**Background**

Packers of boxed goods still lift rows of twelve from a belt into trays by hand. They need a floor-mounted, four-axis packing robot with a vacuum gripper that moves a whole row at once. It runs from an existing controller cabinet. We expect to build 200 a year. The maker is a mid-sized machine builder with machining, sheet-metal, welding, painting and assembly shops. It buys castings, forgings, extrusions, mouldings, gears and electronics from regional suppliers.

**Goals**

- Carry 20 kg, gripper included; the tool flange bears 400 N downward.
- Hold twelve goods of up to 250 g, 89 mm apart.
- Make 10 cycles a minute: pick, lift 250 mm, swing 110°, set down, return.
- Reach 800 mm from the main axis, 135° to each side of straight ahead, and turn the row 180° either way.
- Travel 250 mm vertically. The customer can set the belt anywhere from 700 to 900 mm high.
- Return to a taught point within ±0.2 mm.
- Cost at most €16,000 to make, without the cabinet.

**Constraints**

- Floor space 700 by 550 mm, without mating plugs; M20 anchors 470 by 420 mm apart.
- At most 300 kg. A crane sets it down, so it must hang level.
- Tool flange to ISO 9409-1-63-4-M6.
- The cabinet has four 200 V servo amplifiers for 4,150 W of motors in all, a 24 V brake output, and two cables with size 10 B connectors.
- Air at 5 bar, 180 l/min at most, through G1/4.
- Indoors, 5 to 40 °C, with carton dust. No lubricant may drip on goods, and no cable or hose may hang outside the arm.
- The loaded arm must not sink when power fails, nor when the connection to the lift's motor breaks. Goods stay held when the control voltage fails.
- Lift and both swinging axes end at hard stops that catch a run at full speed.

---

**What the cycle asks**

Goods stay level, so one vertical travel and three vertical axes are enough. Ten cycles a minute leave 6 s each. The worst load in the cycle is 20 kg at full reach while the lift brakes at 1 g: 20 × 2 × 9.81 = 392 N, within the flange's 400 N.

**Where to put the lift**

A gantry that covers 800 mm to both sides needs a beam of 1.6 m, and its posts do not fit 700 by 550 mm of floor. A lift at the wrist moves little mass vertically, but every 10 kg of it at 800 mm adds 10 × 0.8² = 6.4 kg m² to the shoulder. I lift the whole arm from the column instead. About 110 kg then go up and down, but the motor stands still on the foot.

Two links of 450 mm reach 900 mm. Links of 400 mm would be dead straight at the 800 mm limit, where the arm cannot correct outward. The second link hangs under the first, so it can fold beneath it.

**A screw with a brake of its own**

A toothed belt as the lift would load a pulley of 31.8 mm pitch radius with 110 × 9.81 × 0.0318 = 34 N m, five times the motor's 6.4 N m, and so would need a gearbox. A ball screw of 25 mm with 20 mm lead needs none: at 3,000 rpm it gives 1 m/s.

- **Motor on top of the screw:** it would reach about 1,144 mm, and the tool flange comes down to 1,155 mm. That leaves 11 mm for a cover and its gap under the folded arm.
- **Motor below it:** shaft and body need 230 mm where the foot is 148 mm high.
- **Chosen:** the motor stands beside the screw, with a 1:1 belt inside the closed foot.

A brake in the motor would be useless once that belt breaks, so the brake sits on the screw. The load asks 110 × 9.81 × 0.02 / 2π = 3.4 N m, and the brake holds 16.

Two size 30 rails guide the slide on four blocks, 240 mm apart in height. The screw's top bearing can slide 1 mm as the screw warms.

**Column, foot and links**

Column and foot are grey iron sand castings. A welded column would need stress relief before its rail seats are ground, 200 times a year; a casting needs its pattern once. The moving castings are aluminium A356, since iron would weigh 2.7 times as much. Permanent moulds would have to be paid for by 200 sets a year, so the cost aim keeps these in sand too. Foot, links and carriage have draft, all but the carriage have cores, and machining is kept to joint faces, bores, holes and edges. Covers are laser-cut sheet.

**Hollow joints for the harness**

With no hose allowed outside, every turning joint needs a hole through its middle.

**Shoulder.** The motor's square flange, 177 mm across its corners, does not pass the ram's 146 mm bore, where the harness also runs. The motor therefore stands in the first link and drives a hollow cycloidal reducer through gears of 32 and 88 teeth. These gears have play, but they sit before the 36.57:1 stage: 0.12 mm at 66 mm radius becomes 0.12 / 66 / 36.57 × 900 = 0.045 mm at the tool.

**Elbow and wrist.** Hollow strain-wave units of 80:1 and 50:1 are driven by 1:1 belts from motors beside them. One motor plate serves both links.

**Torque against need**

| Axis | Motor | Rated / peak | Speed |
|---|---|---|---|
| Lift | 2 kW | 1.7 / 3.5 kN | 1 m/s |
| Shoulder | 1 kW | 250 / 660 N m | 178°/s |
| Elbow | 750 W | 118 / 300 N m | 222°/s |
| Wrist | 400 W | 39 / 98 N m | 352°/s |

The payload alone has 20 × 0.9² = 16 kg m² about the shoulder. With the links, the comb's own length, rotor and gears I estimate 40. The peak torque then gives 660 / 40 = 16.5 rad/s², and 110° takes about 0.8 s. Four ramps of 0.19 s in a 6 s cycle average 660 × √(0.76 / 6) = 235 N m, too close to the rated 250 for an estimated inertia. Starts at 500 N m take 0.25 s each and average 500 × √(1 / 6) = 204 N m; the swing then takes 0.87 s.

A start at full torque loads the elbow with 20 × 0.9 × 16.5 × 0.45 = 134 N m from the payload, and about 190 N m with link and comb. The comb has about 1.4 kg m² with its goods, which asks 23 N m of the wrist.

For the lift, screw and rotor make the 110 kg feel like about 290. It accelerates at (3,500 − 1,080) / 290 = 8.3 m/s² and covers 250 mm in 0.37 s. Its average force is near 1.45 kN.

At the shoulder the 400 N tilts the reducer's bearing with 360 N m. With the links and a full start of the lift I estimate 630 of its 980 N m.

**Stops that give way**

Two hydraulic buffers below take 2 × 2.4 kN × 40 mm = 192 J, against 146 J of motion and 43 J from the weight. Such a buffer is 182 mm long with its rod out, which is hard to place at shoulder and elbow between links that fold. Steel pieces that bend take that energy: a finger at the shoulder (200 J, 17 mm at 12 kN) and a fork at the elbow (84 J, 14 mm at 6 kN). Either is renewed after a full-speed hit.

**The comb**

Carbon plates would be lighter, but laser-cut aluminium already comes to about 14 kg. With 3 kg of goods that is 17 of 20 kg, so the cost aim decides for aluminium.

Each good hangs on two bellows cups with an ejector of its own, so a leak at one does not release its neighbours. At 0.8 bar of vacuum two cups, 15 mm across inside, hold 2 × 177 mm² × 0.08 N/mm² = 28 N. Twelve ejectors use 12 × 13 = 156 l/min. The valve is bistable and stays as set when its 24 V fail.

**Leads that twist**

A hanging loop in the column follows the lift. Under the elbow the leads lie in a slack coil, so 150° spread over 845 mm is 178° a metre. Hose and tool cable pass the hollow wrist into a second coil in the comb. Four leads part at couplings under the shoulder cover, which lets the elbow belt come off.

**Order of assembly and service**

1. Screw, brake, motor and belt go on the foot, then the column with its rails.
2. Carriage and ram follow. The ball nut is tightened with the slide at the bottom, the top bearing housing with it at the top.
3. The first link is built aside with reducer and drum, then bolted to the ram; the second link follows.
4. Harness, covers and comb come last.

The three motors with belts slide on slotted plates, so belts change with the motors in place. For transport, hood, front cover and comb come off and the arm folds forward. Two lugs then carry the robot, with their eyes 40 mm behind the shoulder axis; I estimate the centre of mass at 42 mm.

**Check against the brief**

- **Payload:** the drives and the shoulder bearing carry it. The elbow bearing's tilt, 400 × 0.45 = 180 N m plus the second link's share, is to be confirmed with its supplier, as is the wrist bearing's load. Stress and sag of the links are still to be worked out.
- **Twelve goods at 89 mm:** spacing met, with twelve pickers 89 mm apart. At the end of an outward row, 1,390 mm from the shoulder axis, a full-torque start gives a good 16.5 × 1.39 = 22.9 m/s² along its path and, at 3.1 rad/s, 13.4 m/s² across it, together 26.5. At a friction of 0.5 it asks 0.25 × (9.81 + 26.5 / 0.5) = 16 of the 28 N; grip on real cartons is to be tested.
- **Cycle:** about 4 s by calculation, with 1 s for suction and release; to be tested.
- **Reach and turning:** missed in one region. The axes give 900 mm, ±150° and ±270°, but at 800 mm a row that points at the column ends 800 − 503 = 297 mm from the main axis. With the arm low and 135° to the side, it strikes the column's rear corner. May the controller bar such rows there, or does the buyer need them?
- **Vertical travel:** met, 300 mm; the cups come down to 747 mm. A lift of 250 mm must start with them at 797 mm or lower, so the belt has to be set for that. At its lowest, goods may stand 797 − 700 = 97 mm tall; does the buyer pack taller ones?
- **Repeatability:** not shown; the reducers' lost motion has to be added to the gears' 0.045 mm and set against ±0.2 mm, then tested.
- **Floor space and anchors:** met, 610 by 470 mm of 700 by 550 with sockets and hatch screws; the anchor holes are 470 by 420 mm apart.
- **Mass:** 233 of 300 kg by estimate; to be weighed.
- **Level hanging:** to be tested.
- **Tool flange:** met. Threads, dowel hole, recess and outside follow the standard. The seal asks for 90 mm where the standard has 80, and the bores for the flange's screws, whose circle the reducer sets, reach out to 85 mm and would cut into a rim of 80. The rim is therefore on a steel plate of its own, 10 mm thick, screwed on after them. It centres in the flange, and a 6 mm pin put through its dowel hole clocks it while its eight M5 screws are tightened. At 7 kN each they hold 8 × 7,000 × 0.12 × 0.029 = 195 N m by friction, against the wrist's 98. A tool's collar round the rim may be 5 mm deep, where the wrist housing begins.
- **Cabinet and air:** met; the four motors add up to 4,150 W, both sockets are size 10 B, and the ejectors use 156 of 180 l/min through G1/4. That the brake output gives 1.3 A is to be confirmed.
- **Dust and temperature:** covers close in the drives and felt wipes the ram; to be tested.
- **Drips:** the joints are sealed and a tray catches the screw's grease; to be tested.
- **Hoses inside the arm:** met; the comb's own air tubes lie in its open frame.
- **Power or belt failure:** without power the brake on the screw holds the arm, 16 N m against 3.4; how far it sinks while the brake closes is to be worked out and measured. Missed for the belt: no sensor sees it break, so the brake stays open until the sinking arm trips the lower overtravel switch. A sensor on the screw must cut the brake's current as soon as screw and motor turn unequally; still open are whether the cabinet can compare the two, and how far the arm sinks before it holds.
- **Goods held without control voltage:** met while air lasts.
- **Hard stops:** missed. They are present on all three axes, but none is sized for its motor's push; all are to be tested. The lift's buffers have only 3 J to spare below, and 1 J above: 2 × 1.3 kN × 40 mm = 104 J against 146 − 43 = 103 J. Both pairs must take clearly more, also the motor's push until its current is cut; their force, and what it costs the shoulder's bearing, has to be worked out. Finger and fork are sized without their motors' push as well: at the shoulder, 125 mm from the axis, it adds 660 / 0.125 × 0.017 = 90 J to the 200 J. Both must bend further for it, and the room for that between the links is still to be found.
- **Cost:** not costed; it must be worked out against the €16,000 before release. Sand castings, laser-cut plates and the shared motor plate serve it.

Weak spots that stay open:

- The wrist has only the controller's limit; whether an overrun tears its leads, and so asks for a stop, is to be worked out.
- Shoulder, elbow and wrist have no holding brake; without power their shorted motors slow them but do not hold them. May they be pushed round then?
- I estimate that a full-speed hit loads the elbow gear with 530 of its momentary 570 N m. The new fork must yield at less force over a longer path.
- Single pickers have no vacuum sensor or check valve, so lost air drops the goods; a pressure switch halts the robot below 4 bar. Does the buyer need check valves?
- Through most of the stroke the comb hangs lower than the column's top, so the program must keep them apart.

None of these changes is in the model below yet. Next:

1. Draw in the sensor, then part the belt under a loaded arm as a test.
2. Choose the buffers, and size finger and fork anew.
3. Get the buyer's answer on rows near the column, the goods' height, free axes and check valves.

All three points hold up the release, as do the cost and the links' stress and sag.

design.py (build123d, millimetres) builds the pieces and their assembly, and ends with product, the parts list, where each made piece names the folder of its shop programs. Its other words: bodies: what moves as one, the first standing still; joins: how the copies of a body hold; joints: a tree, each at 0 in the pose drawn; flexible: thin and springy; stops: copies that meet at the end of a range; couples: gears, screws, belts and cables; cables: drawn only; order: each copy with the way it comes from, and how far; show: about six seconds of the product at work; stands: false if it is held, hung or bolted down; mounted: what a wall, door or bench holds; in_place: wound, tied or threaded where it sits; yearly: how many are made in a year; spec: the ratings, loads, sizes and flows of such a product; drives: what moves each axis; tools: tool points with their payload; unit: two parts of one bought reducer or screw. Part 1 of 5:

FILE: design.py
"""Four-axis packing robot: a lifting ram, two horizontal links, a hollow wrist and a comb of twelve vacuum pickers."""

import math
from collections import namedtuple
from functools import cache

from build123d import *


UP, DOWN, FORE, AFT, LEFT, RIGHT = (0, 0, 1), (0, 0, -1), (1, 0, 0), (-1, 0, 0), (0, 1, 0), (0, -1, 0)
STANDING, HANGING = (Align.CENTER, Align.CENTER, Align.MIN), (Align.CENTER, Align.CENTER, Align.MAX)
FACING_FORE = Plane.YZ.location
FACING_AFT = Plane((0, 0, 0), x_dir=RIGHT, z_dir=AFT).location
FLIPPED = Rot(180, 0, 0)

# ---------------------------------------------------------------- Kinds of size

PITCH = {3: 0.5, 4: 0.7, 5: 0.8, 6: 1, 8: 1.25, 10: 1.5, 12: 1.75}  # ISO 261, coarse
CLEARANCE = {3: 3.4, 4: 4.5, 5: 5.5, 6: 6.6, 8: 9, 12: 13.5}  # ISO 273, medium
CAP_HEAD = {3: 5.5, 4: 7, 5: 8.5, 6: 10, 8: 13, 12: 18}  # ISO 4762
HEX_KEY = {2: 2, 3: 2.5, 4: 3, 5: 4, 6: 5, 8: 6, 12: 10}
COUNTERBORE = {4: 8, 5: 10, 6: 11, 8: 14}
HEAVY_WASHER = {6: (6.4, 17, 3), 8: (8.4, 21, 4)}  # DIN 7349: under a tightened screw it presses cast aluminium with 65 N/mm2 at most
SPOT_FACE = (24, 2)  # diameter, and depth under the cast skin

Holes = namedtuple("Holes", "spots out d depth through screw pitch reamed sunk cone seat", defaults=(True, 0, 0, False, 0, 0, 0))
Round = namedtuple("Round", "start outside inside edge", defaults=((), 0.5))  # steps are (diameter, height at which it ends)
Key = namedtuple("Key", "width length")
Motor = namedtuple("Motor", "square flange length coder pilot circle screw shaft reach collar seat key")
Wave = namedtuple("Wave", "outside flange pilot circle output drop spigot output_circle screw shaft bore hub")
Bundle = namedtuple("Bundle", "d leads")  # where each lead lies in it


def drilled(spots, out, d, depth, through=True):
    return Holes(spots, out, d, depth, through)


def reamed(spots, out, d, depth, through=False):
    return Holes(spots, out, d, depth, through, reamed=True)


def tight(spots, out, d, depth, through=False):
    """Holes for pressed pins, from an undersize reamer."""
    return reamed(spots, out, d - (0.02 if d < 16 else 0.03), depth, through)


def tapped(spots, out, m, depth, through=False, pitch=0):
    return Holes(spots, out, m, depth, through, m, pitch or PITCH[m])


def clear(spots, out, m, depth, sunk=0, countersunk=False):
    """Holes that screws of size m pass through."""
    return Holes(spots, out, CLEARANCE[m], depth, True, m, sunk=sunk, cone=round(2.24 * m, 2) * countersunk)


def spot_faced(holes):
    return holes._replace(seat=SPOT_FACE[0], sunk=SPOT_FACE[1])


def point(place, spot):
    return tuple(round(v, 3) for v in (place * Pos(*spot)).position)


def heading(place, way):
    return tuple(round(v, 6) + 0.0 for v in (place * Pos(*way)).position - place.position)


def under(place, holes, depth, through=False):
    """The threads for the screws of a piece that lies at this place."""
    exits = [point(place, Vector(spot) - Vector(holes.out) * holes.depth) for spot in holes.spots]
    return tapped(exits, heading(place, holes.out), holes.screw, depth, through)


def circle(d, count, z, first=None):
    """A bolt circle; it straddles the x axis unless the first angle is given."""
    angles = [math.radians((180 / count if first is None else first) + 360 * k / count) for k in range(count)]
    return [(d / 2 * math.cos(a), d / 2 * math.sin(a), z) for a in angles]


def radial(r, angle, z):
    """The place and the direction of one hole in a round wall."""
    return circle(2 * r, 1, z, angle), heading(Rot(0, 0, angle), FORE)


def grid(xs, ys, zs):
    return [(x, y, z) for x in xs for y in ys for z in zs]


def both(*values):
    return sorted({side * v for v in values for side in (-1, 1)})


def mirrored(half):
    """A whole outline from the half of it on one side of the x axis."""
    return [*half, *((x, -y) for x, y in reversed(half) if y)]


# ---------------------------------------------------------------- Axes

LINK = 450  # shoulder to elbow, and elbow to wrist
STROKE, HEADROOM, OVERTRAVEL = 300, 25, 5
STROKE_ENDS = (HEADROOM - STROKE, HEADROOM)
LIFT_STOPS = (STROKE_ENDS[0] - OVERTRAVEL, STROKE_ENDS[1] + OVERTRAVEL)
SHOULDER_ANGLE, ELBOW_ANGLE, WRIST_ANGLE = -53, -65, 104
SHOULDER_LIMIT, ELBOW_LIMIT, WRIST_LIMIT = 150, 150, 270
FOOT_TOP, RAM_Z, DRUM_Z, ARM_Z, FOREARM_Z, TOOL_Z = 148, 940, 1414, 1550, 1562, 1430

FIT, WIDE_FIT, BOND, BEARING_PRESS = 0.04, 0.1, 0.06, 0.012  # off a pilot, off a large one in a casting, off a bonded pipe; on a bearing's ground seat
STOCK, DRAFT = 3, 1.2  # on cast faces that are machined; degrees on those that are not
SHEET, PANEL, LID, TAPPED_SHEET = 1.5, 3, 3, 5  # column covers; hatch, ledges and top lid; covers of the first link; what takes threads of M5
TAKE_UP, LIFT_SLACK, ARM_SLACK = 3, 15, 7  # a motor slides so far past the taut belt, and so far inward: the lift's belt needs 7.2 to pass a flange, the elbow's 5.5
LEAD_IN, LEAD_IN_ANGLE = 1.5, 30  # depth and degrees at the mouth of each milled seat
SPIGOT_ROOM = 0.5  # a recess is so much deeper than its spigot or ring is long, so that the screwed faces seat
EDGE_BREAK = 0.4  # on the cut edges that a hand meets
PIN = (8, 24, 12)  # dowels that clock a joint: diameter, length, pressed in
SLOT_PLAY = (2, 0.02)  # the second of two dowels stands in a slot that points at the first: its room along and across
GAUGE, GAUGE_PLUG = 5, (8, 1, 5)  # the mastering pin, which enters both sides of a joint at its zero; head, its height and shank of the hole's plug

COLUMN = Pos(0, 0, FOOT_TOP)
SLIDE = Pos(0, 0, RAM_Z)
DRUM = Pos(0, 0, DRUM_Z)
ARM = Pos(0, 0, ARM_Z) * Rot(0, 0, SHOULDER_ANGLE)
FOREARM = ARM * Pos(LINK, 0, FOREARM_Z - ARM_Z) * Rot(0, 0, ELBOW_ANGLE)
TOOL = FOREARM * Pos(LINK, 0, TOOL_Z - FOREARM_Z) * Rot(0, 0, WRIST_ANGLE)

# ---------------------------------------------------------------- Motors and belts

LONG_KEY, MIDDLE_KEY, SHORT_KEY, JOURNAL_KEY, KEY_END = Key(6, 28), Key(6, 18), Key(5, 14), Key(5, 25), 2  # DIN 6885 A; from the shaft's end
LIFT_MOTOR = Motor(square=130, flange=12, length=140, coder=32, pilot=110, circle=145, screw=8, shaft=22, reach=58, collar=28, seat=40, key=LONG_KEY)
SHOULDER_MOTOR = LIFT_MOTOR._replace(length=105)
# The arm's motors have short shafts, which end 12 from the casting: a belt of 9 slips through there with the motor in place.
ELBOW_MOTOR = Motor(square=80, flange=8, length=88, coder=22, pilot=70, circle=90, screw=6, shaft=19, reach=25, collar=22, seat=22, key=MIDDLE_KEY)
WRIST_MOTOR = ELBOW_MOTOR._replace(length=59, coder=16, shaft=14, reach=22, collar=17, seat=19, key=SHORT_KEY)
MOTOR_PILOT, PLUG, PLUG_LENGTH = 3, 12, 30

BELT_PITCH, BELT_BACK, PULLEY_TEETH = 5, 1.7, 40
GROOVE, GROOVE_DEPTH, GROOVE_FLARE, TOOTH_TIP = 3.3, 2.2, 6, 0.5  # ISO 13050, H5M: round of the root, depth, degrees on each flank, radius at the tips
PULLEY_D = round(PULLEY_TEETH * BELT_PITCH / math.pi - 1.14, 1)
LIFT_BELT, ARM_BELT = 25, 9
LIFT_CENTRES, ELBOW_CENTRES, WRIST_CENTRES = 180, 100, 250
PULLEY_FACE, LIFT_PULLEY_FACE = 12, 27


def motor_holes(motor):
    return clear(circle(motor.circle, 4, motor.flange), UP, motor.screw, motor.flange)


# ---------------------------------------------------------------- Harness

LEADS = {"shoulder power": 8, "shoulder encoder": 6, "elbow power": 7, "elbow encoder": 6, "wrist power": 6, "wrist encoder": 6, "air hose": 8, "tool cable": 6, "carriage earth": 3.5}
LOOP_BUNDLE = Bundle(22, {
    "shoulder power": (7, 0), "shoulder encoder": (2.8, 7.5), "elbow power": (3.4, -6.6), "elbow encoder": (-3, -7.4),
    "wrist power": (-7.3, -3.1), "wrist encoder": (-7.4, 2.9), "air hose": (-1, 0), "tool cable": (-3.2, 7.3), "carriage earth": (7.2, 5.7),
})
ARM_BUNDLE = Bundle(19.5, {"elbow power": (1.3, -6.1), "elbow encoder": (-5, -4.5), "wrist power": (2.5, 6.2), "wrist encoder": (-3.4, 5.8), "air hose": (5.7, 0), "tool cable": (-1.3, 0.2)})
ELBOW_BUNDLE = Bundle(15.8, {"wrist power": (1.2, 4.7), "wrist encoder": (4.9, 0), "air hose": (-3.9, 0), "tool cable": (1.2, -4.7)})
PAIR = {8: 3, 6: -4}  # two leads side by side: the place of each diameter
CLAMP_RISE, CLAMP_TAB, PAIR_RISE, PAIR_TAB, CLAMP_SCREW, POST = 16, 22, 9, 15, 5, 50
CLAMP_GRIP = 0.6  # a closed clamp's rubber lining is so much narrower than its leads
ARM_LANE = 90  # the leads pass the shoulder motor so far to each side
COIL, COIL_PITCH = 74, 18  # across the slack coil in the comb, which closes as the wrist turns clockwise; from turn to turn
# Under the elbow the bundle lies in a slack coil, so that 845 or more of each lead share the joint's twist: under 180 degrees a metre.
ELBOW_COIL, ELBOW_TURNS, ELBOW_FUNNEL = 46, 2.125, 0.375  # radius, turns, and the turns in which it swings out from the axis

# ---------------------------------------------------------------- Lift

SCREW_X, SCREW_D, LEAD = -143, 25, 20
LIFT_MOTOR_X, LIFT_BELT_Z = SCREW_X + LIFT_CENTRES, 116
LIFT_PLATE = (140, 190, 12)
LIFT_PLATE_SLOTS = clear(grid([x - (LIFT_SLACK - TAKE_UP) / 2 for x in both(45)], both(80), [LIFT_PLATE[2]]), UP, 8, LIFT_PLATE[2])
JACK_Y, JACK_EAR, JACK_EAR_X, JACK_DOWEL_X, JACK_LENGTH = 104, 16, 18, -10, 40  # a screw in each ear pushes off a dowel in the foot, and so tensions the belt
LIFT_PLATE_HOLES = {
    "motor": under(Pos(0, 0, LIFT_PLATE[2]), motor_holes(LIFT_MOTOR), LIFT_PLATE[2], True),
    "jacks": tapped(grid([JACK_EAR_X + JACK_EAR / 2], both(JACK_Y), [LIFT_PLATE[2] / 2]), FORE, 6, JACK_EAR, True),
}
LIFT_PLATE_AT = Pos(LIFT_MOTOR_X, 0, FOOT_TOP)

THRUST = (20, 47, 28)  # a pair of 7204 B
THRUST_SEAT, THRUST_PILOT, THRUST_HEIGHT, CAP_HEIGHT = 4, 80, 36, 12
HOUSING_TOP = THRUST_HEIGHT - 0.2  # the cap stands clear of it, and so clamps the outer rings
BRAKE_D, BRAKE_HEIGHT, BRAKE_HUB, LOCKNUT = 130, 50, 20, 10
BRAKE_Z = THRUST_HEIGHT + CAP_HEIGHT
BRAKE_KEY_Z = BRAKE_Z + (BRAKE_HUB - MIDDLE_KEY.length) / 2 - KEY_END
BEARING_SPACER = Round(THRUST_SEAT + THRUST[2], [(29, BRAKE_Z)], [(THRUST[0] + 0.1, BRAKE_Z)])
THRUST_AT = Pos(SCREW_X, 0, FOOT_TOP)
THRUST_HOUSING = Round(-6, [(THRUST_PILOT - FIT, 0), (BRAKE_D, HOUSING_TOP)], [(40, THRUST_SEAT), (THRUST[1], HOUSING_TOP)])
THRUST_CAP = Round(THRUST_SEAT + THRUST[2] - THRUST_HEIGHT, [(THRUST[1] - FIT, 0), (BRAKE_D, CAP_HEIGHT)], [(40, CAP_HEIGHT)])
NUT_SPACER = Round(THRUST_HOUSING.start, [(29, THRUST_SEAT)], [(THRUST[0] + 0.1, THRUST_SEAT)])  # brings the locknut out of the housing, where a socket fits it
TRAY_FLOOR, V_RING = 3, (33, 6)  # a V-ring throws the screw's spent grease into a tray on the brake
DRIP_TRAY = Round(0, [(BRAKE_D, 10)], [(SCREW_D + 2, TRAY_FLOOR), (BRAKE_D - 5, 10)])
BRAKE_HOLES = clear(circle(112, 3, BRAKE_HEIGHT, 0), UP, 6, BRAKE_HEIGHT)
TRAY_HOLES = {"brake": clear([(x, y, TRAY_FLOOR) for x, y, _ in BRAKE_HOLES.spots], UP, BRAKE_HOLES.screw, TRAY_FLOOR)}
THRUST_CAP_HOLES = {"housing": clear(circle(70, 4, CAP_HEIGHT, 0), UP, 6, CAP_HEIGHT, sunk=7), "brake": under(Pos(0, 0, CAP_HEIGHT), BRAKE_HOLES, CAP_HEIGHT, True)}
THRUST_HOUSING_HOLES = {"foot": clear(circle(106, 4, HOUSING_TOP), UP, 8, HOUSING_TOP, sunk=10), "cap": under(Pos(0, 0, HOUSING_TOP), THRUST_CAP_HOLES["housing"], 13)}

COLUMN_HEIGHT = 743
TOP_BEARING = (17, 35, 10)  # 6003
TOP_SEAT, TOP_PILOT, TOP_D, TOP_WAY, FLOAT = 9, 40, 70, 30, 1  # the outer ring slides as the screw warms
TOP_HEIGHT = TOP_SEAT + TOP_BEARING[2] + FLOAT
CIRCLIP = (16.2, 20.8, 1)  # DIN 471: groove, outside, thickness
ALIGNING = 1  # play round the ball nut and the top housing: the one is tightened with the slide at the bottom, then the other with it at the top
TOP_HOUSING = Round(-4, [(TOP_PILOT - ALIGNING, 0), (TOP_D, TOP_HEIGHT)], [(TOP_WAY, TOP_SEAT - FLOAT), (TOP_BEARING[1], TOP_HEIGHT)])
TOP_HOUSING_HOLES = {"column": clear(circle(56, 4, TOP_HEIGHT), UP, 5, TOP_HEIGHT)}
TOP_AT = Pos(SCREW_X, 0, COLUMN_HEIGHT)
END_WASHER, END_THREAD, END_GAP = (6.4, 30, 3), 16, 0.5  # each pulley stands past its shaft's end, and a washer clamps it against a shoulder
LIFT_PULLEY_LOW, LIFT_PULLEY_HIGH = (LIFT_BELT_Z - FOOT_TOP + z for z in both(LIFT_PULLEY_FACE / 2 + 1))
LIFT_PULLEY_HUB = LIFT_PLATE[2] - LIFT_MOTOR.reach + LIFT_MOTOR.seat - LIFT_PULLEY_HIGH
JOURNAL, JOURNAL_END = 16, LIFT_PULLEY_LOW + END_GAP  # the ball screw's end for the pulley

RAIL_X, RAIL_Y, RAIL_START, RAIL_LENGTH, RAIL_PITCH = -104, 145, 2, 740, 80
RAIL_WIDTH, RAIL_HEIGHT, GUIDE_HEIGHT, GUIDE_WIDTH, GUIDE_LENGTH = 28, 26, 45, 60, 98  # ISO 12090, size 30
RAIL_HOLES = clear(grid([0], range(50, RAIL_LENGTH, RAIL_PITCH), [RAIL_HEIGHT]), UP, 8, RAIL_HEIGHT, sunk=12)
GUIDE_HOLES = tapped(grid(both(20), both(20), [GUIDE_HEIGHT]), UP, 8, 12)
RAILS_AT = [Pos(RAIL_X, y, RAIL_START) * FACING_FORE for y in both(RAIL_Y)]
GUIDES_AT = [Pos(RAIL_X, y, z) * FACING_FORE for z in (-415, -175) for y in both(RAIL_Y)]  # with the buffers pushed home, 6 of rail are left at each end

CARRIAGE_X = RAIL_X + GUIDE_HEIGHT  # its pads
CARRIAGE_BACK, CARRIAGE_FRONT, CARRIAGE_HALF, CARRIAGE_BOTTOM, CARRIAGE_WAIST = -56, -39, 180, -452, -105
SHELF_R, SHELF, SHELF_WAY, RIB, RAM_PILOT = 103, 28, 84, 20, 96
RIB_REACH, RIB_BLEND, RIB_RUNOUT = 41, 20, 50  # a rib's edge blends into the shelf, and would meet the plate this far below its end
CARRIAGE_WINDOW, CARRIAGE_WINDOW_Z = (120, 150), -325
CARRIAGE_FOOT, DATUM = (44, 22, 44), 8  # width, thickness and reach of the feet that meet the buffers; the ledge that the near blocks lie against
BRACKET_Z, BRACKET = -215, (119, 140, 60)
BRACKET_DOWELS = grid([CARRIAGE_X], both(38), [BRACKET_Z + BRACKET[2] / 2])
CARRIAGE_SLOT_AT = Pos(*BRACKET_DOWELS[1]) * FACING_AFT
NUT_D, NUT_FLANGE, NUT_FLATS, NUT_LENGTH = 40, 10, 48, 52  # DIN 69051 form B, 25 x 20
NUT_WAY = NUT_D + ALIGNING
NUT_HOLES = clear([spot for spot in circle(51, 8, -NUT_FLANGE, 0) if abs(spot[1]) < NUT_FLATS / 2], DOWN, 6, NUT_FLANGE)
BRACKET_AT = Pos(SCREW_X, 0, BRACKET_Z)
# At full speed slide, load, screw and rotor carry 146 J, and the weight gives or takes 43 J in a buffer's stroke.
# The hydraulic buffers push evenly, with 2.4 kN each below and 1.3 kN above: 13 m/s2, and 30 while the brake bites as well.
BUFFER, BUFFER_ROD, BUFFER_CAP, BUFFER_NUT = (25, 1.5, 130), 8, (22, 12), (32, 8)  # thread, pitch and length of the body
BUFFER_STROKE, BUFFER_NOSE, TOP_BUFFER, LOW_BUFFER = 40, 8, (-135, 57), (-72, 80)  # the body's nose stands out of the casting
SLIDE_CLAMP_Z, BIGHT_Z, CLIMB = -60, -300, (CARRIAGE_FRONT + POST + CLAMP_RISE, 0)
CARRIAGE_WALL = CARRIAGE_FRONT - CARRIAGE_X

# ---------------------------------------------------------------- Ram and shoulder drum

RAM_D, COLLAR_D, DRUM_D = 168, 186, 236
RAM_HEIGHT, COLLAR_Z, RAM_FLANGE = DRUM_Z - RAM_Z, 405, 14
RAM_SEAT_D, RAM_FOOT, RAM_BORE, RAM_NECK, SPIGOT = 138, 20, 146, 84, 4  # the lower flange lies inside, where a driver reaches down the bore
RAM_LOWER = Round(-SPIGOT, [(RAM_PILOT - WIDE_FIT, 0), (RAM_D, RAM_FOOT)])
RAM_UPPER = Round(RAM_HEIGHT - RAM_FLANGE, [(DRUM_D, RAM_HEIGHT), (COLLAR_D - WIDE_FIT, RAM_HEIGHT + SPIGOT)])
RAM_CIRCLE, DRUM_CIRCLE = 120, 214
RAM_HOLES = {
    "carriage": clear(circle(RAM_CIRCLE, 8, RAM_FOOT), UP, 8, RAM_FOOT),
    "carriage dowel": reamed(circle(RAM_CIRCLE, 1, 0, 90), DOWN, PIN[0], RAM_FOOT, True),
    "drum": clear(circle(DRUM_CIRCLE, 8, RAM_HEIGHT - RAM_FLANGE), DOWN, 8, RAM_FLANGE),
    "drum dowel": reamed(circle(DRUM_CIRCLE, 1, RAM_HEIGHT, 90), UP, PIN[0], RAM_FLANGE, True),
}
CARRIAGE_HOLES = {
    "guides": spot_faced(clear([(CARRIAGE_FRONT, *point(at, spot)[1:]) for at in GUIDES_AT for spot in GUIDE_HOLES.spots], FORE, 8, CARRIAGE_WALL)),
    "bracket": spot_faced(clear(grid([CARRIAGE_FRONT], both(20, 56), [BRACKET_Z + 10, BRACKET_Z + BRACKET[2] - 10]), FORE, 8, CARRIAGE_WALL)),
    "bracket dowel": reamed(BRACKET_DOWELS[:1], AFT, PIN[0], CARRIAGE_WALL, True),
    "clamp": tapped([(CARRIAGE_FRONT, CLAMP_TAB, SLIDE_CLAMP_Z)], FORE, CLAMP_SCREW, CARRIAGE_FRONT - CARRIAGE_BACK, True),
    "earth": spot_faced(tapped([(CARRIAGE_FRONT, -50, SLIDE_CLAMP_Z - 30)], FORE, 5, CARRIAGE_FRONT - CARRIAGE_BACK, True)),
    "ram": under(Pos(), RAM_HOLES["carriage"], 17),
    "ram dowel": tight(RAM_HOLES["carriage dowel"].spots, UP, PIN[0], PIN[2]),
}
BRACKET_HOLES = {
    "nut": under(Pos(), NUT_HOLES, 12),
    "carriage": under(BRACKET_AT.inverse(), CARRIAGE_HOLES["bracket"], 20),
    "dowels": tight([point(BRACKET_AT.inverse(), spot) for spot in BRACKET_DOWELS], FORE, PIN[0], PIN[2]),
}

# Hollow cycloidal reducer of size 27, measured from the first link's seat
CYCLO_D, CYCLO_FLANGE, CYCLO_PILOT, CYCLO_RISE, CARRIER_D, CARRIER_DROP, CYCLO_INPUT, CYCLO_RATIO = 222, 20, 181, 8, 150, 50, 70, 36.57
CYCLO_ORING, CARRIER_ORING, MOTOR_ORING, ORING_GAP = (177.8, 2), (75, 2), (105, 2), 1.6
CYCLO_HOLES = clear(circle(197, 12, -CYCLO_FLANGE, 0), DOWN, 8, CYCLO_FLANGE)
CYCLO_SCREWS = CYCLO_HOLES._replace(spots=CYCLO_HOLES.spots[1:])  # the first hole lies under the pinion
DECK_TOP, DECK, DRUM_HEIGHT = ARM_Z - CARRIER_DROP - DRUM_Z, 20, 135
PIPE_SEAT, PIPE_NOSE = 14, (1.5, 4)  # the shoulder pipe's nose opens the seal's lip
SHOULDER_PIPE, ELBOW_PIPE, WRIST_PIPE = (40, 34, 112), (33, 28, 108), (27, 22, 87)  # outside, bore, length
DRUM_SHAPE = Round(0, [(DRUM_D, DRUM_HEIGHT)], [(COLLAR_D, DECK_TOP - DECK), (SHOULDER_PIPE[1], DECK_TOP - PIPE_SEAT), (SHOULDER_PIPE[0], DECK_TOP), (CARRIER_D, DECK_TOP + 3), (COLLAR_D, 104), (CYCLO_D + 4, DRUM_HEIGHT)], 0.8)

# Shoulder stop. A padded finger on the first link meets a block on the drum 1 degree past the range.
# It stands the drive's 5 kN; a run-in at full speed (200 J) bends it 17 at about 12 kN, and it is then renewed.
FINGER, FINGER_FLANGE, FINGER_R, FINGER_SEAT, FINGER_PAD = (22, 127, 25), (92, 20), 120, -9, (25, 30, 15)  # width, length, thickness
FINGER_AT = Pos(-FINGER_R, 0, FINGER_SEAT) * FACING_AFT
FINGER_PADS_AT = [Plane((side * FINGER[0] / 2, FINGER_PAD[1] / 2 - FINGER[1], FINGER[2] / 2), x_dir=UP, z_dir=(side, 0, 0)).location for side in (1, -1)]
FINGER_PAD_HOLES = {"finger": clear(grid([6], both(8), [FINGER_PAD[2]]), UP, 4, FINGER_PAD[2])}
FINGER_HOLES = {
    "link": clear(grid(both(33), [-FINGER_FLANGE[1]], [FINGER[2] / 2]), RIGHT, 12, FINGER_FLANGE[1]),
    "pads": under(FINGER_PADS_AT[0], FINGER_PAD_HOLES["finger"], FINGER[0], True),
}
STOP_R, STOP_HEIGHT, STOP_ANGLE, STOP_DOWEL = 131, 20, SHOULDER_LIMIT + 1, (12, 30, 18)  # the folded second link passes over it
STOP_Z, STOP_WALL = ARM_Z + FINGER_SEAT - FINGER[1] - DRUM_Z, STOP_R - DRUM_D / 2
STOP_SCREWS = {name: clear(*radial(STOP_R, angle, STOP_HEIGHT / 2), 6, STOP_WALL, countersunk=True) for name, angle in (("near stop screw", -10), ("far stop screw", 10))}
STOP_HOLES = {**STOP_SCREWS, "dowel": reamed(*radial(STOP_R, 0, STOP_HEIGHT / 2), STOP_DOWEL[0], STOP_WALL, True)}

# Grease goes in at the drum's front, under the reducer, rises through it and the gears, and leaves at the first link's side
GREASE_R, GREASE_WAY, GREASE_Z = 30, 6, DECK_TOP - DECK / 2
SHOULDER_GAUGE = (120, -6.5)  # degrees and height on the first link
DRUM_HOLES = {
    "ram": under(Pos(0, 0, -RAM_HEIGHT), RAM_HOLES["drum"], 18),
    "ram dowel": tight(circle(DRUM_CIRCLE, 1, 0, 90), DOWN, PIN[0], PIN[2]),
    "carrier": clear(circle(110, 8, DECK_TOP - DECK), DOWN, 8, DECK),
    **{name: under(Pos(0, 0, STOP_Z), holes, (DRUM_D - COLLAR_D) / 2, True) for name, holes in STOP_SCREWS.items()},
    "stop dowel": tight(*radial(DRUM_D / 2, 0, STOP_Z + STOP_HEIGHT / 2), STOP_DOWEL[0], STOP_DOWEL[2]),
    "grease gallery": drilled(*radial(DRUM_D / 2, 0, GREASE_Z), 9, DRUM_D / 2 - GREASE_R + 1, False),
    "grease inlet": tapped(*radial(DRUM_D / 2, 0, GREASE_Z), 10, 8, pitch=1),
    "grease riser": drilled([(GREASE_R, 0, DECK_TOP)], UP, GREASE_WAY, DECK / 2 - 1, False),
    "gauge": reamed(*radial(DRUM_D / 2, SHOULDER_GAUGE[0], SHOULDER_GAUGE[1] + ARM_Z - DRUM_Z), GAUGE, 5, True),
}
CARRIER_HOLES = under(Pos(0, 0, DRUM_Z - ARM_Z), DRUM_HOLES["carrier"], 17)

# Shoulder gears
MODULE, PINION_TEETH, GEAR_TEETH, BACKLASH = 1.5, 32, 88, 0.06
GEAR_CENTRES = MODULE * (PINION_TEETH + GEAR_TEETH) / 2
GEAR_Z, GEAR_FACE, GEAR_RECESS, PINION_FACE, PINION_HUB, PINION_LENGTH = 10, 16, 3, 17, 42, 34
CENTRE_GEAR = Round(0, [(MODULE * (GEAR_TEETH + 2), GEAR_FACE)], [(CYCLO_INPUT, GEAR_RECESS), (44, GEAR_FACE)])
PINION = Round(0, [(MODULE * (PINION_TEETH + 2), PINION_FACE), (PINION_HUB, PINION_LENGTH)], [(SHOULDER_MOTOR.shaft, PINION_LENGTH)])
CENTRE_GEAR_HOLES = {"input": clear(circle(58, 6, GEAR_FACE), UP, 5, GEAR_FACE - GEAR_RECESS, sunk=6)}
PINION_HOLES = {"set screw": tapped([(PINION_HUB / 2, 0, 24)], FORE, 5, 7, True)}
CYCLO_INPUT_HOLES = under(Pos(0, 0, GEAR_Z), CENTRE_GEAR_HOLES["input"], 11)
PIPE_SEAL, FLANGE_SEAL = (40, 52, 7), (90, 110, 12)  # DIN 3760

# ---------------------------------------------------------------- Strain-wave units, measured from the back of their flange

ELBOW_WAVE = Wave(outside=142, flange=25, pilot=115, circle=132, output=115, drop=49, spigot=85, output_circle=100, screw=5, shaft=45, bore=36, hub=18)
WRIST_WAVE = Wave(outside=110, flange=22, pilot=85, circle=102, output=90, drop=42, spigot=60, output_circle=77, screw=4, shaft=38, bore=29, hub=8)
ELBOW_RATIO, WRIST_RATIO = 80, 50
WAVE_PILOT, WAVE_SPIGOT, WAVE_PULLEY_Z, CASE_SCREWS, OUTPUT_SCREWS = 7, 3, 9, 12, 16
WAVE_RECESS = WAVE_SPIGOT + SPIGOT_ROOM
PULLEY_HUB_D, PULLEY_SEAT, PULLEY_WEB, PULLEY_RECESS = 56, 12, 4, 48  # the pulley sits on the end of the hollow shaft, and is screwed to it


def wave_holes(unit, out):
    return clear(circle(unit.circle, CASE_SCREWS, 0 if out == UP else -unit.flange), out, unit.screw, unit.flange)


def pulley_shape(unit):
    top = unit.hub + PULLEY_FACE
    return Round(0, [(PULLEY_HUB_D, unit.hub), (PULLEY_D, top)], [(unit.shaft, PULLEY_SEAT), (unit.bore - 1, PULLEY_SEAT + PULLEY_WEB), (PULLEY_RECESS, top)], 0.3)


def belt_place(unit, centres):
    """The middle of the motor's pulley."""
    return Pos(-centres, 0, WAVE_PULLEY_Z + unit.hub + PULLEY_FACE / 2)


def pulley_holes(unit):
    return {"shaft": clear(circle((unit.shaft + unit.bore) / 2, 6, PULLEY_SEAT + PULLEY_WEB), UP, 3, PULLEY_WEB)}


def pipe_shape(d, bore, length):
    return Round(0, [(d - BOND, length)], [(bore, length)], 0.8)


# ---------------------------------------------------------------- First link

ARM_ROWS = [  # along the link, half width, underside, back, radius of the lower and of the upper edges
    (-163, 24, 4, 203, 6, 10),
    (-156, 47, 0, 212, 7, 13),
    (-138, 74, 0, 217, 7, 14),
    (-105, 99, 0, 217, 7, 14),
    (-60, 113, 0, 217, 7, 14),
    (0, 118, 0, 217, 8, 14),
    (62, 118, 0, 217, 12, 14),
    (100, 118, 15, 217, 18, 14),
    (140, 117, 36, 217, 20, 14),
    (165, 117, 44, 218, 20, 14),
    (200, 116, 48, 229, 20, 14),
    (260, 114, 48, 233, 20, 14),
    (322, 111, 48, 235, 20, 14),
    (352, 104, 66, 236, 18, 16),
    (385, 92, 82, 236, 14, 24),
    (420, 84, 84, 236, 14, 36),
    (455, 79, 84, 235, 14, 46),
]
ARM_WALL, ARM_FLOOR, ARM_ROOF = 7, 8, 12
SKIRT_R, SKIRT, SKIRT_BORE = 130, 12, 240
SHOULDER_BARREL = [(SKIRT_R, 30), (108, 135)]  # radius, height
EAR_HALF, EAR_R, EAR_BACK, EAR_HEIGHT, EAR_SLOPE = 120, 26, -126, 44, 40
ELBOW_SEAT, ELBOW_FLOOR, ARM_TOP = 79, 12, 240
ELBOW_BARREL = [(96, 106), (82, 136), (82, 210), (69, ARM_TOP + STOCK)]  # radius, height
SHOULDER_FLOOR, SHOULDER_FLOOR_END, GEAR_ROOM_D, GEAR_ROOM, GEAR_ROOF, PINION_ROOM_D, PINION_FLOOR, SHOULDER_MOTOR_Z = 27, 115, 142, 29, 40, 56, 7, 68
PIPE_WAY, ELBOW_FACE_D, STOP_BOSS, POST_BOSS = 44, 194, (32, 20), (18, 5)
SEAL_SEAT = GEAR_ROOM + LEAD_IN + PIPE_SEAL[2]
ARM_BORES = [(SKIRT_BORE, 0), (CYCLO_PILOT, CYCLO_RISE + 1), (GEAR_ROOM_D, GEAR_ROOM), (PIPE_SEAL[1], SEAL_SEAT), (PIPE_WAY, GEAR_ROOF + 1)]
SHOULDER_MOTOR_AT = Pos(GEAR_CENTRES, 0, SHOULDER_MOTOR_Z) * Rot(0, 0, 90)
SHOULDER_COVER, SHOULDER_OPENING, SHOULDER_COVER_AT = (266, 186, 20), (248, 158, 10), Pos(38, 0, 213)  # length, width, corner
SHOULDER_RECESS = (SHOULDER_COVER[0] + 2, SHOULDER_COVER[1] + 2, SHOULDER_COVER[2] + 1)
SHOULDER_COVER_HOLES = {"link": clear(grid(both(0, 106), both(86), [LID]), UP, 4, LID)}
ELBOW_COVER, ELBOW_OPENING, ELBOW_COVER_AT = (166, 68), (148, 55), Pos(LINK, 0, ARM_TOP)  # back from the axis, radius
ELBOW_COVER_HOLES = {"link": clear(grid([-150, 6], both(61), [LID]), UP, 5, LID)}
ARM_PLATE, ARM_PLATE_SHIFT, ELBOW_PLATE_AT = (106, 106, 6), 9, Pos(LINK - ELBOW_CENTRES, 0, 122)
PEDESTAL, PEDESTAL_Y, PULLEY_ROOM = (76, 12), 46, 90  # hollowed round the motor's pulley, so that the belt passes over its flange
ARM_PLATE_SLOTS = clear(grid(both(26), both(PEDESTAL_Y), [ARM_PLATE[2]]), UP, 5, ARM_PLATE[2])
ELBOW_CLAMP_AT = Pos(56.5, 18.5, ARM_PLATE[2]) * Rot(0, 0, -140)
SHOULDER_CLAMP_AT = Pos(-CLAMP_TAB, -44, GEAR_ROOF + POST_BOSS[1]) * Rot(0, 0, 180)
MOTOR_CLAMP_AT = Pos(-PAIR_TAB, 39, GEAR_ROOF + POST_BOSS[1]) * Rot(0, 0, 180)
# The four leads that pass inside the elbow's belt part at round couplings right under the shoulder cover, so that the belt comes off.
# Each passes the harness grommet and the pipes on its lead, so both harnesses go in and out made up
COUPLINGS = {"wrist encoder": "Encoder socket", "wrist power": "Arm socket", "tool cable": "Tool socket", "air hose": "Air union"}
COUPLING_THREAD, COUPLING_LOCK, COUPLING_NOSE, COUPLING_NUT = (16, 1.5), (12, 1), 14, (19, 3)  # IEC 61076-2, M12 in a bulkhead thread of M16
COUPLING = Round(-22, [(14, -4), (19, 0), (COUPLING_THREAD[0], COUPLING_NOSE)])
COUPLING_PLUG = Round(5, [(COUPLING_LOCK[0], COUPLING_NOSE), (16, 26), (14, 48)])
AIR_UNION = COUPLING._replace(outside=[*COUPLING.outside, (14, 22)], inside=[(LEADS["air hose"], 22)])
COUPLING_PITCH, COUPLING_ROW, COUPLING_WALL, COUPLING_STEM, COUPLING_TOE = 25, 149, -11, 48, 9  # their bracket, measured from between its screws
COUPLING_BRACKET_AT = Pos(-52, 6, GEAR_ROOF + POST_BOSS[1])
COUPLING_LINE = [(COUPLING_WALL, COUPLING_ROW), (COUPLING_WALL, PANEL), (COUPLING_TOE, PANEL)]
COUPLING_HEAD, COUPLING_HEAD_AT = (len(COUPLINGS) * COUPLING_PITCH, 28, 4), Pos(21, COUPLING_WALL - PANEL, COUPLING_ROW) * Rot(-90, 0, 0)
COUPLINGS_AT = {name: COUPLING_HEAD_AT * Pos((k - (len(COUPLINGS) - 1) / 2) * COUPLING_PITCH, 0) for k, name in enumerate(COUPLINGS)}
COUPLING_BRACKET_HOLES = {
    "link": clear(grid(both(13), [0], [PANEL]), UP, 5, PANEL),
    "couplings": drilled([tuple(at.position) for at in COUPLINGS_AT.values()], RIGHT, COUPLING_THREAD[0] + 0.3, PANEL),
}
LASHING_BOSS, LASHING_AT = 28, Pos(250, -67, 64)  # a screw blanks the thread for the eye to which the folded arm is lashed in transport
ARM_PLATE_HOLES = {
    "motor": under(Pos(0, 0, ARM_PLATE[2]), motor_holes(ELBOW_MOTOR), ARM_PLATE[2], True),
    "post": tapped([tuple(ELBOW_CLAMP_AT.position)], UP, CLAMP_SCREW, ARM_PLATE[2], True),
}
ELBOW_AT = Pos(LINK, 0, ELBOW_SEAT)
ARM_LEAD_INS = [(CYCLO_PILOT, FLIPPED), (PIPE_SEAL[1], Pos(0, 0, GEAR_ROOM) * FLIPPED), (ELBOW_WAVE.pilot, ELBOW_AT * FLIPPED), (SHOULDER_MOTOR.pilot, SHOULDER_MOTOR_AT)]
RING_D, RING_HEIGHT, RING_CIRCLE = 183, 45, 165
RING_GAUGE = circle(RING_CIRCLE, 1, 0, -22.5)[0][:2]
TICK, TICK_DEPTH, TICK_LENGTH, TICKS = 1.5, 0.4, 6, range(-9, 10, 3)  # the elbow's scale, in degrees
# Elbow stop. Just past the range the second link's side meets a prong of a ductile fork on the skirt. It stands the drive's 1.2 kN;
# a run-in at full speed (84 J) bends it 14 at an even 6 kN, which gives the gear a mean 530 of the 570 N m that it bears for a moment. It is then renewed.
BUMPER, BUMPER_BACK, BUMPER_Z = (15, 12), (25, 60), 2 - SKIRT  # width and thickness where it bends; depth and length of its stiff middle; its underside
BUMPER_MEETS, BUMPER_ENDS = ELBOW_LIMIT + 0.25, ELBOW_LIMIT + 3.5
PRONG_TIP, PRONG_MEETS = 6, (246, 78)  # radius; where it touches the second link
PRONG_AT = point(Pos(LINK, 0, 0) * Rot(0, 0, BUMPER_MEETS), (PRONG_MEETS[0], PRONG_MEETS[1] + PRONG_TIP, 0))[:2]
BUMPER_AT = Pos(0, 0, BUMPER_Z)
BUMPER_SEAT_AT = BUMPER_AT * Pos(SKIRT_R, 0, BUMPER[1] + 2)
BUMPER_HOLES = {"link": clear(grid([SKIRT_R + BUMPER_BACK[0]], both(7.5, 22.5), [BUMPER[1] / 2]), FORE, 6, BUMPER_BACK[0])}
SKIRT_FLAT, SKIRT_FLAT_LENGTH, SKIRT_FLAT_TOP = 122, 130, 18  # two flats leave the second link room for that stroke
SKIRT_FLATS_AT = [Rot(0, 0, angle) * Pos(SKIRT_FLAT, 0, SKIRT_FLAT_TOP) for angle in both(BUMPER_ENDS - 90)]
ELBOW_RING = Round(-RING_HEIGHT, [(RING_D, 0)], [(ELBOW_WAVE.outside, 0)], 1)
RING_HOLES = {
    "link": clear(circle(RING_CIRCLE, 8, -RING_HEIGHT, 0), DOWN, 6, RING_HEIGHT),
    "dowel": tight(circle(RING_CIRCLE, 1, 0, 22.5), UP, PIN[0], PIN[2]),
    "gauge": reamed([(*RING_GAUGE, -RING_HEIGHT)], DOWN, GAUGE, 10),
}
GREASE_OUTLET = radial(SKIRT_R, 105, 17)
DRAIN_Z, DRAIN, DRAIN_SEAT = 36, (6.6, 22), (11, 6.5)  # diameter and depth of a drain, and of the spot face that its drill starts on under the arch
ARM_HOLES = {
    "reducer": under(Pos(), CYCLO_SCREWS, 17),
    "drain": drilled([(312, 0, DRAIN_Z)], DOWN, *DRAIN),  # the drains also take the screws of the milling fixture
    "arch drains": drilled(grid([146], both(70), [DRAIN_Z]), DOWN, *DRAIN)._replace(seat=DRAIN_SEAT[0], sunk=DRAIN_SEAT[1]),
    "stop finger": under(FINGER_AT, FINGER_HOLES["link"], 23),
    "bumper": under(BUMPER_AT, BUMPER_HOLES["link"], 13, True),
    "gauge": reamed(*radial(SKIRT_R, *SHOULDER_GAUGE), GAUGE, SKIRT_R - SKIRT_BORE / 2, True),
    "lashing": tapped([point(LASHING_AT, (0, 0, -16))], DOWN, 8, 16, True)._replace(sunk=3),
    "coupling bracket": under(COUPLING_BRACKET_AT, COUPLING_BRACKET_HOLES["link"], 9),
    "ring dowel": reamed([point(ELBOW_AT, RING_HOLES["dowel"].spots[0])], DOWN, PIN[0], ELBOW_FLOOR, True),
    "elbow unit": under(ELBOW_AT, wave_holes(ELBOW_WAVE, DOWN), ELBOW_FLOOR, True),
    "ring": under(ELBOW_AT, RING_HOLES["link"], ELBOW_FLOOR, True),
    "motor": under(SHOULDER_MOTOR_AT, motor_holes(SHOULDER_MOTOR), 15),
    "posts": tapped([tuple(at.position) for at in (SHOULDER_CLAMP_AT, MOTOR_CLAMP_AT)], UP, CLAMP_SCREW, 8),
    "grease way": drilled(*GREASE_OUTLET, 6.75, SKIRT_R - GEAR_ROOM_D / 2),
    "grease outlet": tapped(*GREASE_OUTLET, 8, 10),
    "plate": under(ELBOW_PLATE_AT, ARM_PLATE_SLOTS, 11),
    "shoulder cover": under(SHOULDER_COVER_AT, SHOULDER_COVER_HOLES["link"], 11, True),
    "elbow cover": under(ELBOW_COVER_AT, ELBOW_COVER_HOLES["link"], 11),
}

# ---------------------------------------------------------------- Second link and wrist

FOREARM_HALF, FOREARM_TAIL, FOREARM_CORNER, FOREARM_DEPTH = 80, 80, 16, 120
NOSE_KNEE, NOSE_LEAN, FOREARM_EDGE, PAD = -85, 12, 5, 1
FOREARM_WALL, FOREARM_RIM, FOREARM_SEAT, FOREARM_SEAT_END = 6, 14, 14, 92
FOREARM_ROOF = FOREARM_SEAT + STOCK  # as cast, round the milled seat of the hub's screws
HUB_D, HUB_HEIGHT, HUB_PILOT, HUB_CIRCLE = 140, ARM_Z + ELBOW_SEAT - ELBOW_WAVE.drop - FOREARM_Z, 60, 122
ELBOW_HUB = Round(-5, [(HUB_PILOT - FIT, 0), (HUB_D, HUB_HEIGHT)], [(ELBOW_PIPE[1], HUB_HEIGHT - WAVE_SPIGOT - PIPE_SEAT), (ELBOW_PIPE[0], HUB_HEIGHT - WAVE_RECESS), (ELBOW_WAVE.spigot, HUB_HEIGHT)])
BELLY_COVER, BELLY_OPENING, BELLY_COVER_AT = (442, 154, 14), (418, 130, 14), Pos(144, 0, -FOREARM_DEPTH) * FLIPPED
BELLY_SHEET = 2
BELLY_COVER_HOLES = {"link": clear(grid(both(0, 105, 195), both(70), [BELLY_SHEET]), UP, 4, BELLY_SHEET)}
WRIST_COVER, WRIST_OPENING, WRIST_COVER_AT = (162, 64), (92, 48), Pos(LINK - 10, 0, 0)
WRIST_COVER_HOLES = {"link": clear([*grid([-150, -30], both(56), [BELLY_SHEET]), *grid([48], both(29), [BELLY_SHEET])], UP, 4, BELLY_SHEET)}
HAUNCH = (12, 58, -26, -80)  # a gusset inside each upper edge, where the elbow's bumper meets the link: thickness, inner face, knee, foot
WRIST_MARK, WRIST_MARK_ANGLE = (2.5, 12), 20  # cutter, length
WRIST_MARK_AT = Pos(LINK, 0, -FOREARM_DEPTH) * Rot(0, 0, WRIST_MARK_ANGLE) * Pos(FOREARM_HALF + 0.4, 0, 0)
ELBOW_MARK, ELBOW_MARK_AT = 12, Pos(RING_D / 2 + 4, 0, -PAD - 1)  # the pointer of the elbow's scale
WRIST_SEAT, WRIST_GAUGE_Z = -51, -111
WRIST_AT = Pos(LINK, 0, WRIST_SEAT)
WRIST_PLATE_AT = Pos(LINK - WRIST_CENTRES, 0, -36) * FLIPPED
FOREARM_CLAMP_AT = Pos(80, ELBOW_COIL - CLAMP_TAB, -FOREARM_ROOF - POST_BOSS[1]) * Rot(0, 0, -90) * FLIPPED
# A fixed bridge carries hose and tool cable over the wrist's belt and pulley; measured from the wrist axis
BRIDGE_WIDTH, BRIDGE_HEAD, BRIDGE_WAY, BRIDGE_Z, BRIDGE_WEB = 44, 72, 24, -20, -62
BRIDGE_FOOT = (-95, FOREARM_RIM - FOREARM_DEPTH)
BRIDGE_AT, BRIDGE_CLAMP_AT = Pos(LINK, 0, 0), Pos(-43, -PAIR_TAB, BRIDGE_Z + PANEL) * Rot(0, 0, -90)
BRIDGE_HOLES = {
    "link": clear(grid([BRIDGE_FOOT[0] + 11], both(14), [BRIDGE_FOOT[1] + PANEL]), UP, 5, PANEL),
    "clamp": tapped([tuple(BRIDGE_CLAMP_AT.position)], UP, CLAMP_SCREW, PANEL, True),
}
WRIST_BORE, WRIST_RING = 118, 7
WRIST_HOUSING_AT = Pos(LINK, 0, -FOREARM_DEPTH)
WRIST_LEDGE = FOREARM_DEPTH + WRIST_SEAT - WRIST_WAVE.flange
WRIST_HOUSING = Round(-WRIST_RING, [(2 * FOREARM_HALF - 2, 0), (WRIST_BORE - WIDE_FIT, WRIST_LEDGE + 4)], [(FLANGE_SEAL[1], FLANGE_SEAL[2] - WRIST_RING), (WRIST_WAVE.output + 2, WRIST_LEDGE), (WRIST_WAVE.outside, WRIST_LEDGE + 4)])
WRIST_HOUSING_HOLES = {
    "link": clear(circle(136, 8, -WRIST_RING), DOWN, 5, WRIST_RING, countersunk=True),
    "unit": under(Pos(0, 0, FOREARM_DEPTH + WRIST_SEAT), wave_holes(WRIST_WAVE, UP), 10),
    "gauge": drilled(*radial(WRIST_BORE / 2, -90, FOREARM_DEPTH + WRIST_GAUGE_Z), GAUGE + 1, (WRIST_BORE - WRIST_WAVE.output) / 2),
}
FOREARM_HOLES = {
    "hub": clear(circle(HUB_CIRCLE, 12, -FOREARM_SEAT), DOWN, 6, FOREARM_SEAT),
    "hub dowel": reamed(circle(HUB_CIRCLE, 1, 0), UP, PIN[0], FOREARM_SEAT, True),
    "wrist cover": under(WRIST_COVER_AT, WRIST_COVER_HOLES["link"], 8, True),
    "belly cover": under(BELLY_COVER_AT, BELLY_COVER_HOLES["link"], 9.5),
    "wrist housing": under(WRIST_HOUSING_AT, WRIST_HOUSING_HOLES["link"], FOREARM_RIM, True),
    "plate": under(WRIST_PLATE_AT, ARM_PLATE_SLOTS, 11),
    "post": tapped([tuple(FOREARM_CLAMP_AT.position)], DOWN, CLAMP_SCREW, 8),
    "bridge": under(BRIDGE_AT, BRIDGE_HOLES["link"], 8.5),
    "elbow gauge": reamed([(*RING_GAUGE, 0)], UP, GAUGE, FOREARM_ROOF, True),
    "wrist gauge": reamed([(LINK, -FOREARM_HALF, WRIST_GAUGE_Z)], RIGHT, GAUGE, FOREARM_HALF - WRIST_BORE / 2, True),
}
HUB_HOLES = {
    "unit": clear(circle(ELBOW_WAVE.output_circle, OUTPUT_SCREWS, 0), DOWN, ELBOW_WAVE.screw, HUB_HEIGHT, sunk=6),
    "link": under(Pos(), FOREARM_HOLES["hub"], HUB_HEIGHT, True),
    "dowel": tight(FOREARM_HOLES["hub dowel"].spots, DOWN, PIN[0], HUB_HEIGHT, True),
}

FLANGE_D, FLANGE_CIRCLE, FLANGE_RECESS, FLANGE_RECESS_DEPTH = FLANGE_SEAL[0], 63, 40, 6  # threads, dowel hole and recess of ISO 9409-1-63-4-M6
FLANGE_HEIGHT = FOREARM_Z + WRIST_SEAT - WRIST_WAVE.drop - TOOL_Z
# The standard's rim is on a plate that covers the reducer's screws, whose bores would cut into it
TOOL_RIM, TOOL_PLATE_HEIGHT, TOOL_SPIGOT = 80, 10, 3
TOOL_PLATE = Round(0, [(TOOL_RIM, TOOL_PLATE_HEIGHT), (FLANGE_RECESS - FIT, TOOL_PLATE_HEIGHT + TOOL_SPIGOT)], [(FLANGE_RECESS, FLANGE_RECESS_DEPTH), (WRIST_PIPE[1], TOOL_PLATE_HEIGHT + TOOL_SPIGOT)], 0.8)
TOOL_PLATE_HOLES = {
    "flange": clear(circle(58, 8, 0), DOWN, 5, TOOL_PLATE_HEIGHT, sunk=5.5),
    "tool": tapped(circle(FLANGE_CIRCLE, 4, 0), DOWN, 6, TOOL_PLATE_HEIGHT, True),
    "dowel": reamed(circle(FLANGE_CIRCLE, 1, 0, 0), DOWN, 6, TOOL_PLATE_HEIGHT, True),
}
TOOL_FLANGE = Round(TOOL_PLATE_HEIGHT, [(FLANGE_D, FLANGE_HEIGHT)], [(FLANGE_RECESS, TOOL_PLATE_HEIGHT + TOOL_SPIGOT + SPIGOT_ROOM), (WRIST_PIPE[1], FLANGE_HEIGHT - WAVE_SPIGOT - PIPE_SEAT), (WRIST_PIPE[0], FLANGE_HEIGHT - WAVE_RECESS), (WRIST_WAVE.spigot, FLANGE_HEIGHT)], 0.8)
FLANGE_HOLES = {
    "unit": clear(circle(WRIST_WAVE.output_circle, OUTPUT_SCREWS, TOOL_PLATE_HEIGHT), DOWN, WRIST_WAVE.screw, FLANGE_HEIGHT - TOOL_PLATE_HEIGHT, sunk=6),
    "plate": under(Pos(), TOOL_PLATE_HOLES["flange"], 10),
    "dowel": reamed(circle(FLANGE_CIRCLE, 1, TOOL_PLATE_HEIGHT, 0), DOWN, 6, 8),  # a pin through the plate clocks it while it is screwed on
    "gauge": reamed(*radial(FLANGE_D / 2, -90, FOREARM_Z + WRIST_GAUGE_Z - TOOL_Z), GAUGE, 8),
}

# ---------------------------------------------------------------- Comb, measured from the tool flange

COMB_WIDTH = 184
ADAPTER, SPACER, SPACER_X, COMB_DECK = (286, 12), (25, 55), 130, (306, 12)  # length or width, and height
SIDE_LENGTH, SIDE_HEIGHT, SIDE_TIP, SIDE = 800, 152, 24, 6
SIDE_WINDOWS = [(37, 48, 87, 12), (106, 48, 87, 12), (167, 36, 87, 17), (223, 36, 71, 17)]  # from the middle, width, height, corner
SIDE_SILL, SPARE_HOLE, SIDE_EYE = 27, 4, (289, 42, 30)  # the eye: from the middle, height, diameter
PICKER_RAIL = (1006, 10)

WEB_X, WEB, WEB_FRAME, WEB_SILL = 142, 10, 18, 40
DECK_Z = -ADAPTER[1] - SPACER[1] - COMB_DECK[1]
RAIL_Z = -ADAPTER[1] - SPACER[1] - SIDE_HEIGHT
WEB_HEIGHT = DECK_Z - RAIL_Z - WEB_SILL
PICKERS, PICKER_PITCH, PICKER_Y, STEM_PITCH = 12, 89, -56, 45
BLOCK, BLOCK_CORNER, GALLERY_Z = (25, 72, 28), 4, -9
STEM_D, STEM_BORE, STEM_LENGTH, STEM_THREAD, STEM_IN, STEM_TAP, STEM_NUT = 12, 5, 146, 22, 13, 10, 6
STEM = Round(-STEM_LENGTH, [(STEM_D, 0)], [(STEM_BORE, 0)])  # M12 x 1 above, M6 below
EJECTOR, CUP_NECK, CUP = (30, 44, 20), 9, (17, 19)
CUP_COLLAR, CUP_FOLDS, CUP_FOLD, CUP_WALL = 7, 3, 1.8, 1  # bellows, which give 5 to an uneven row
PICKERS_X = [(k - (PICKERS - 1) / 2) * PICKER_PITCH for k in range(PICKERS)]
EJECTOR_HOLES = clear([(8, -10, EJECTOR[2]), (-8, 10, EJECTOR[2])], UP, 4, EJECTOR[2], sunk=3)
VALVE, VALVE_AT = (110, 44, 44), Pos(0, 52, DECK_Z)
VALVE_HOLES = clear(grid(both(35), [0], [-VALVE[2]]), DOWN, 5, VALVE[2])
VALVE_OUTLETS = [(y, z) for y in (-14, 0, 14) for z in (-36, -26)]
CENTRING_RING = Round(-ADAPTER[1] / 2, [(FLANGE_RECESS - FIT, FLANGE_RECESS_DEPTH)], [(30, FLANGE_RECESS_DEPTH)])
ADAPTER_RECESS_DEPTH = SPIGOT_ROOM - CENTRING_RING.start
HOSE_GROMMET = (20, 30.6, 12)
SIDES_AT = [Rot(0, 0, turn) * Pos(0, -COMB_WIDTH / 2, RAIL_Z) * Plane.XZ.location for turn in (0, 180)]
SIDE_HOLES = {
    "deck": clear(grid(both(28, 84, 142), [SIDE_HEIGHT - COMB_DECK[1] / 2], [SIDE]), UP, 5, SIDE, countersunk=True),
    "rail": clear(grid(range(-385, 386, 77), [PICKER_RAIL[1] / 2 + 0.5], [SIDE]), UP, 4, SIDE, countersunk=True),
    "webs": clear(grid(both(WEB_X), [68, 100], [SIDE]), UP, 5, SIDE, countersunk=True),
    "spare": drilled([*grid(both(24, 122), [117, 135], [SIDE]), *grid([-86, -68, 12], [20], [SIDE])], UP, SPARE_HOLE, SIDE)._replace(cone=SPARE_HOLE + 2 * EDGE_BREAK),
}
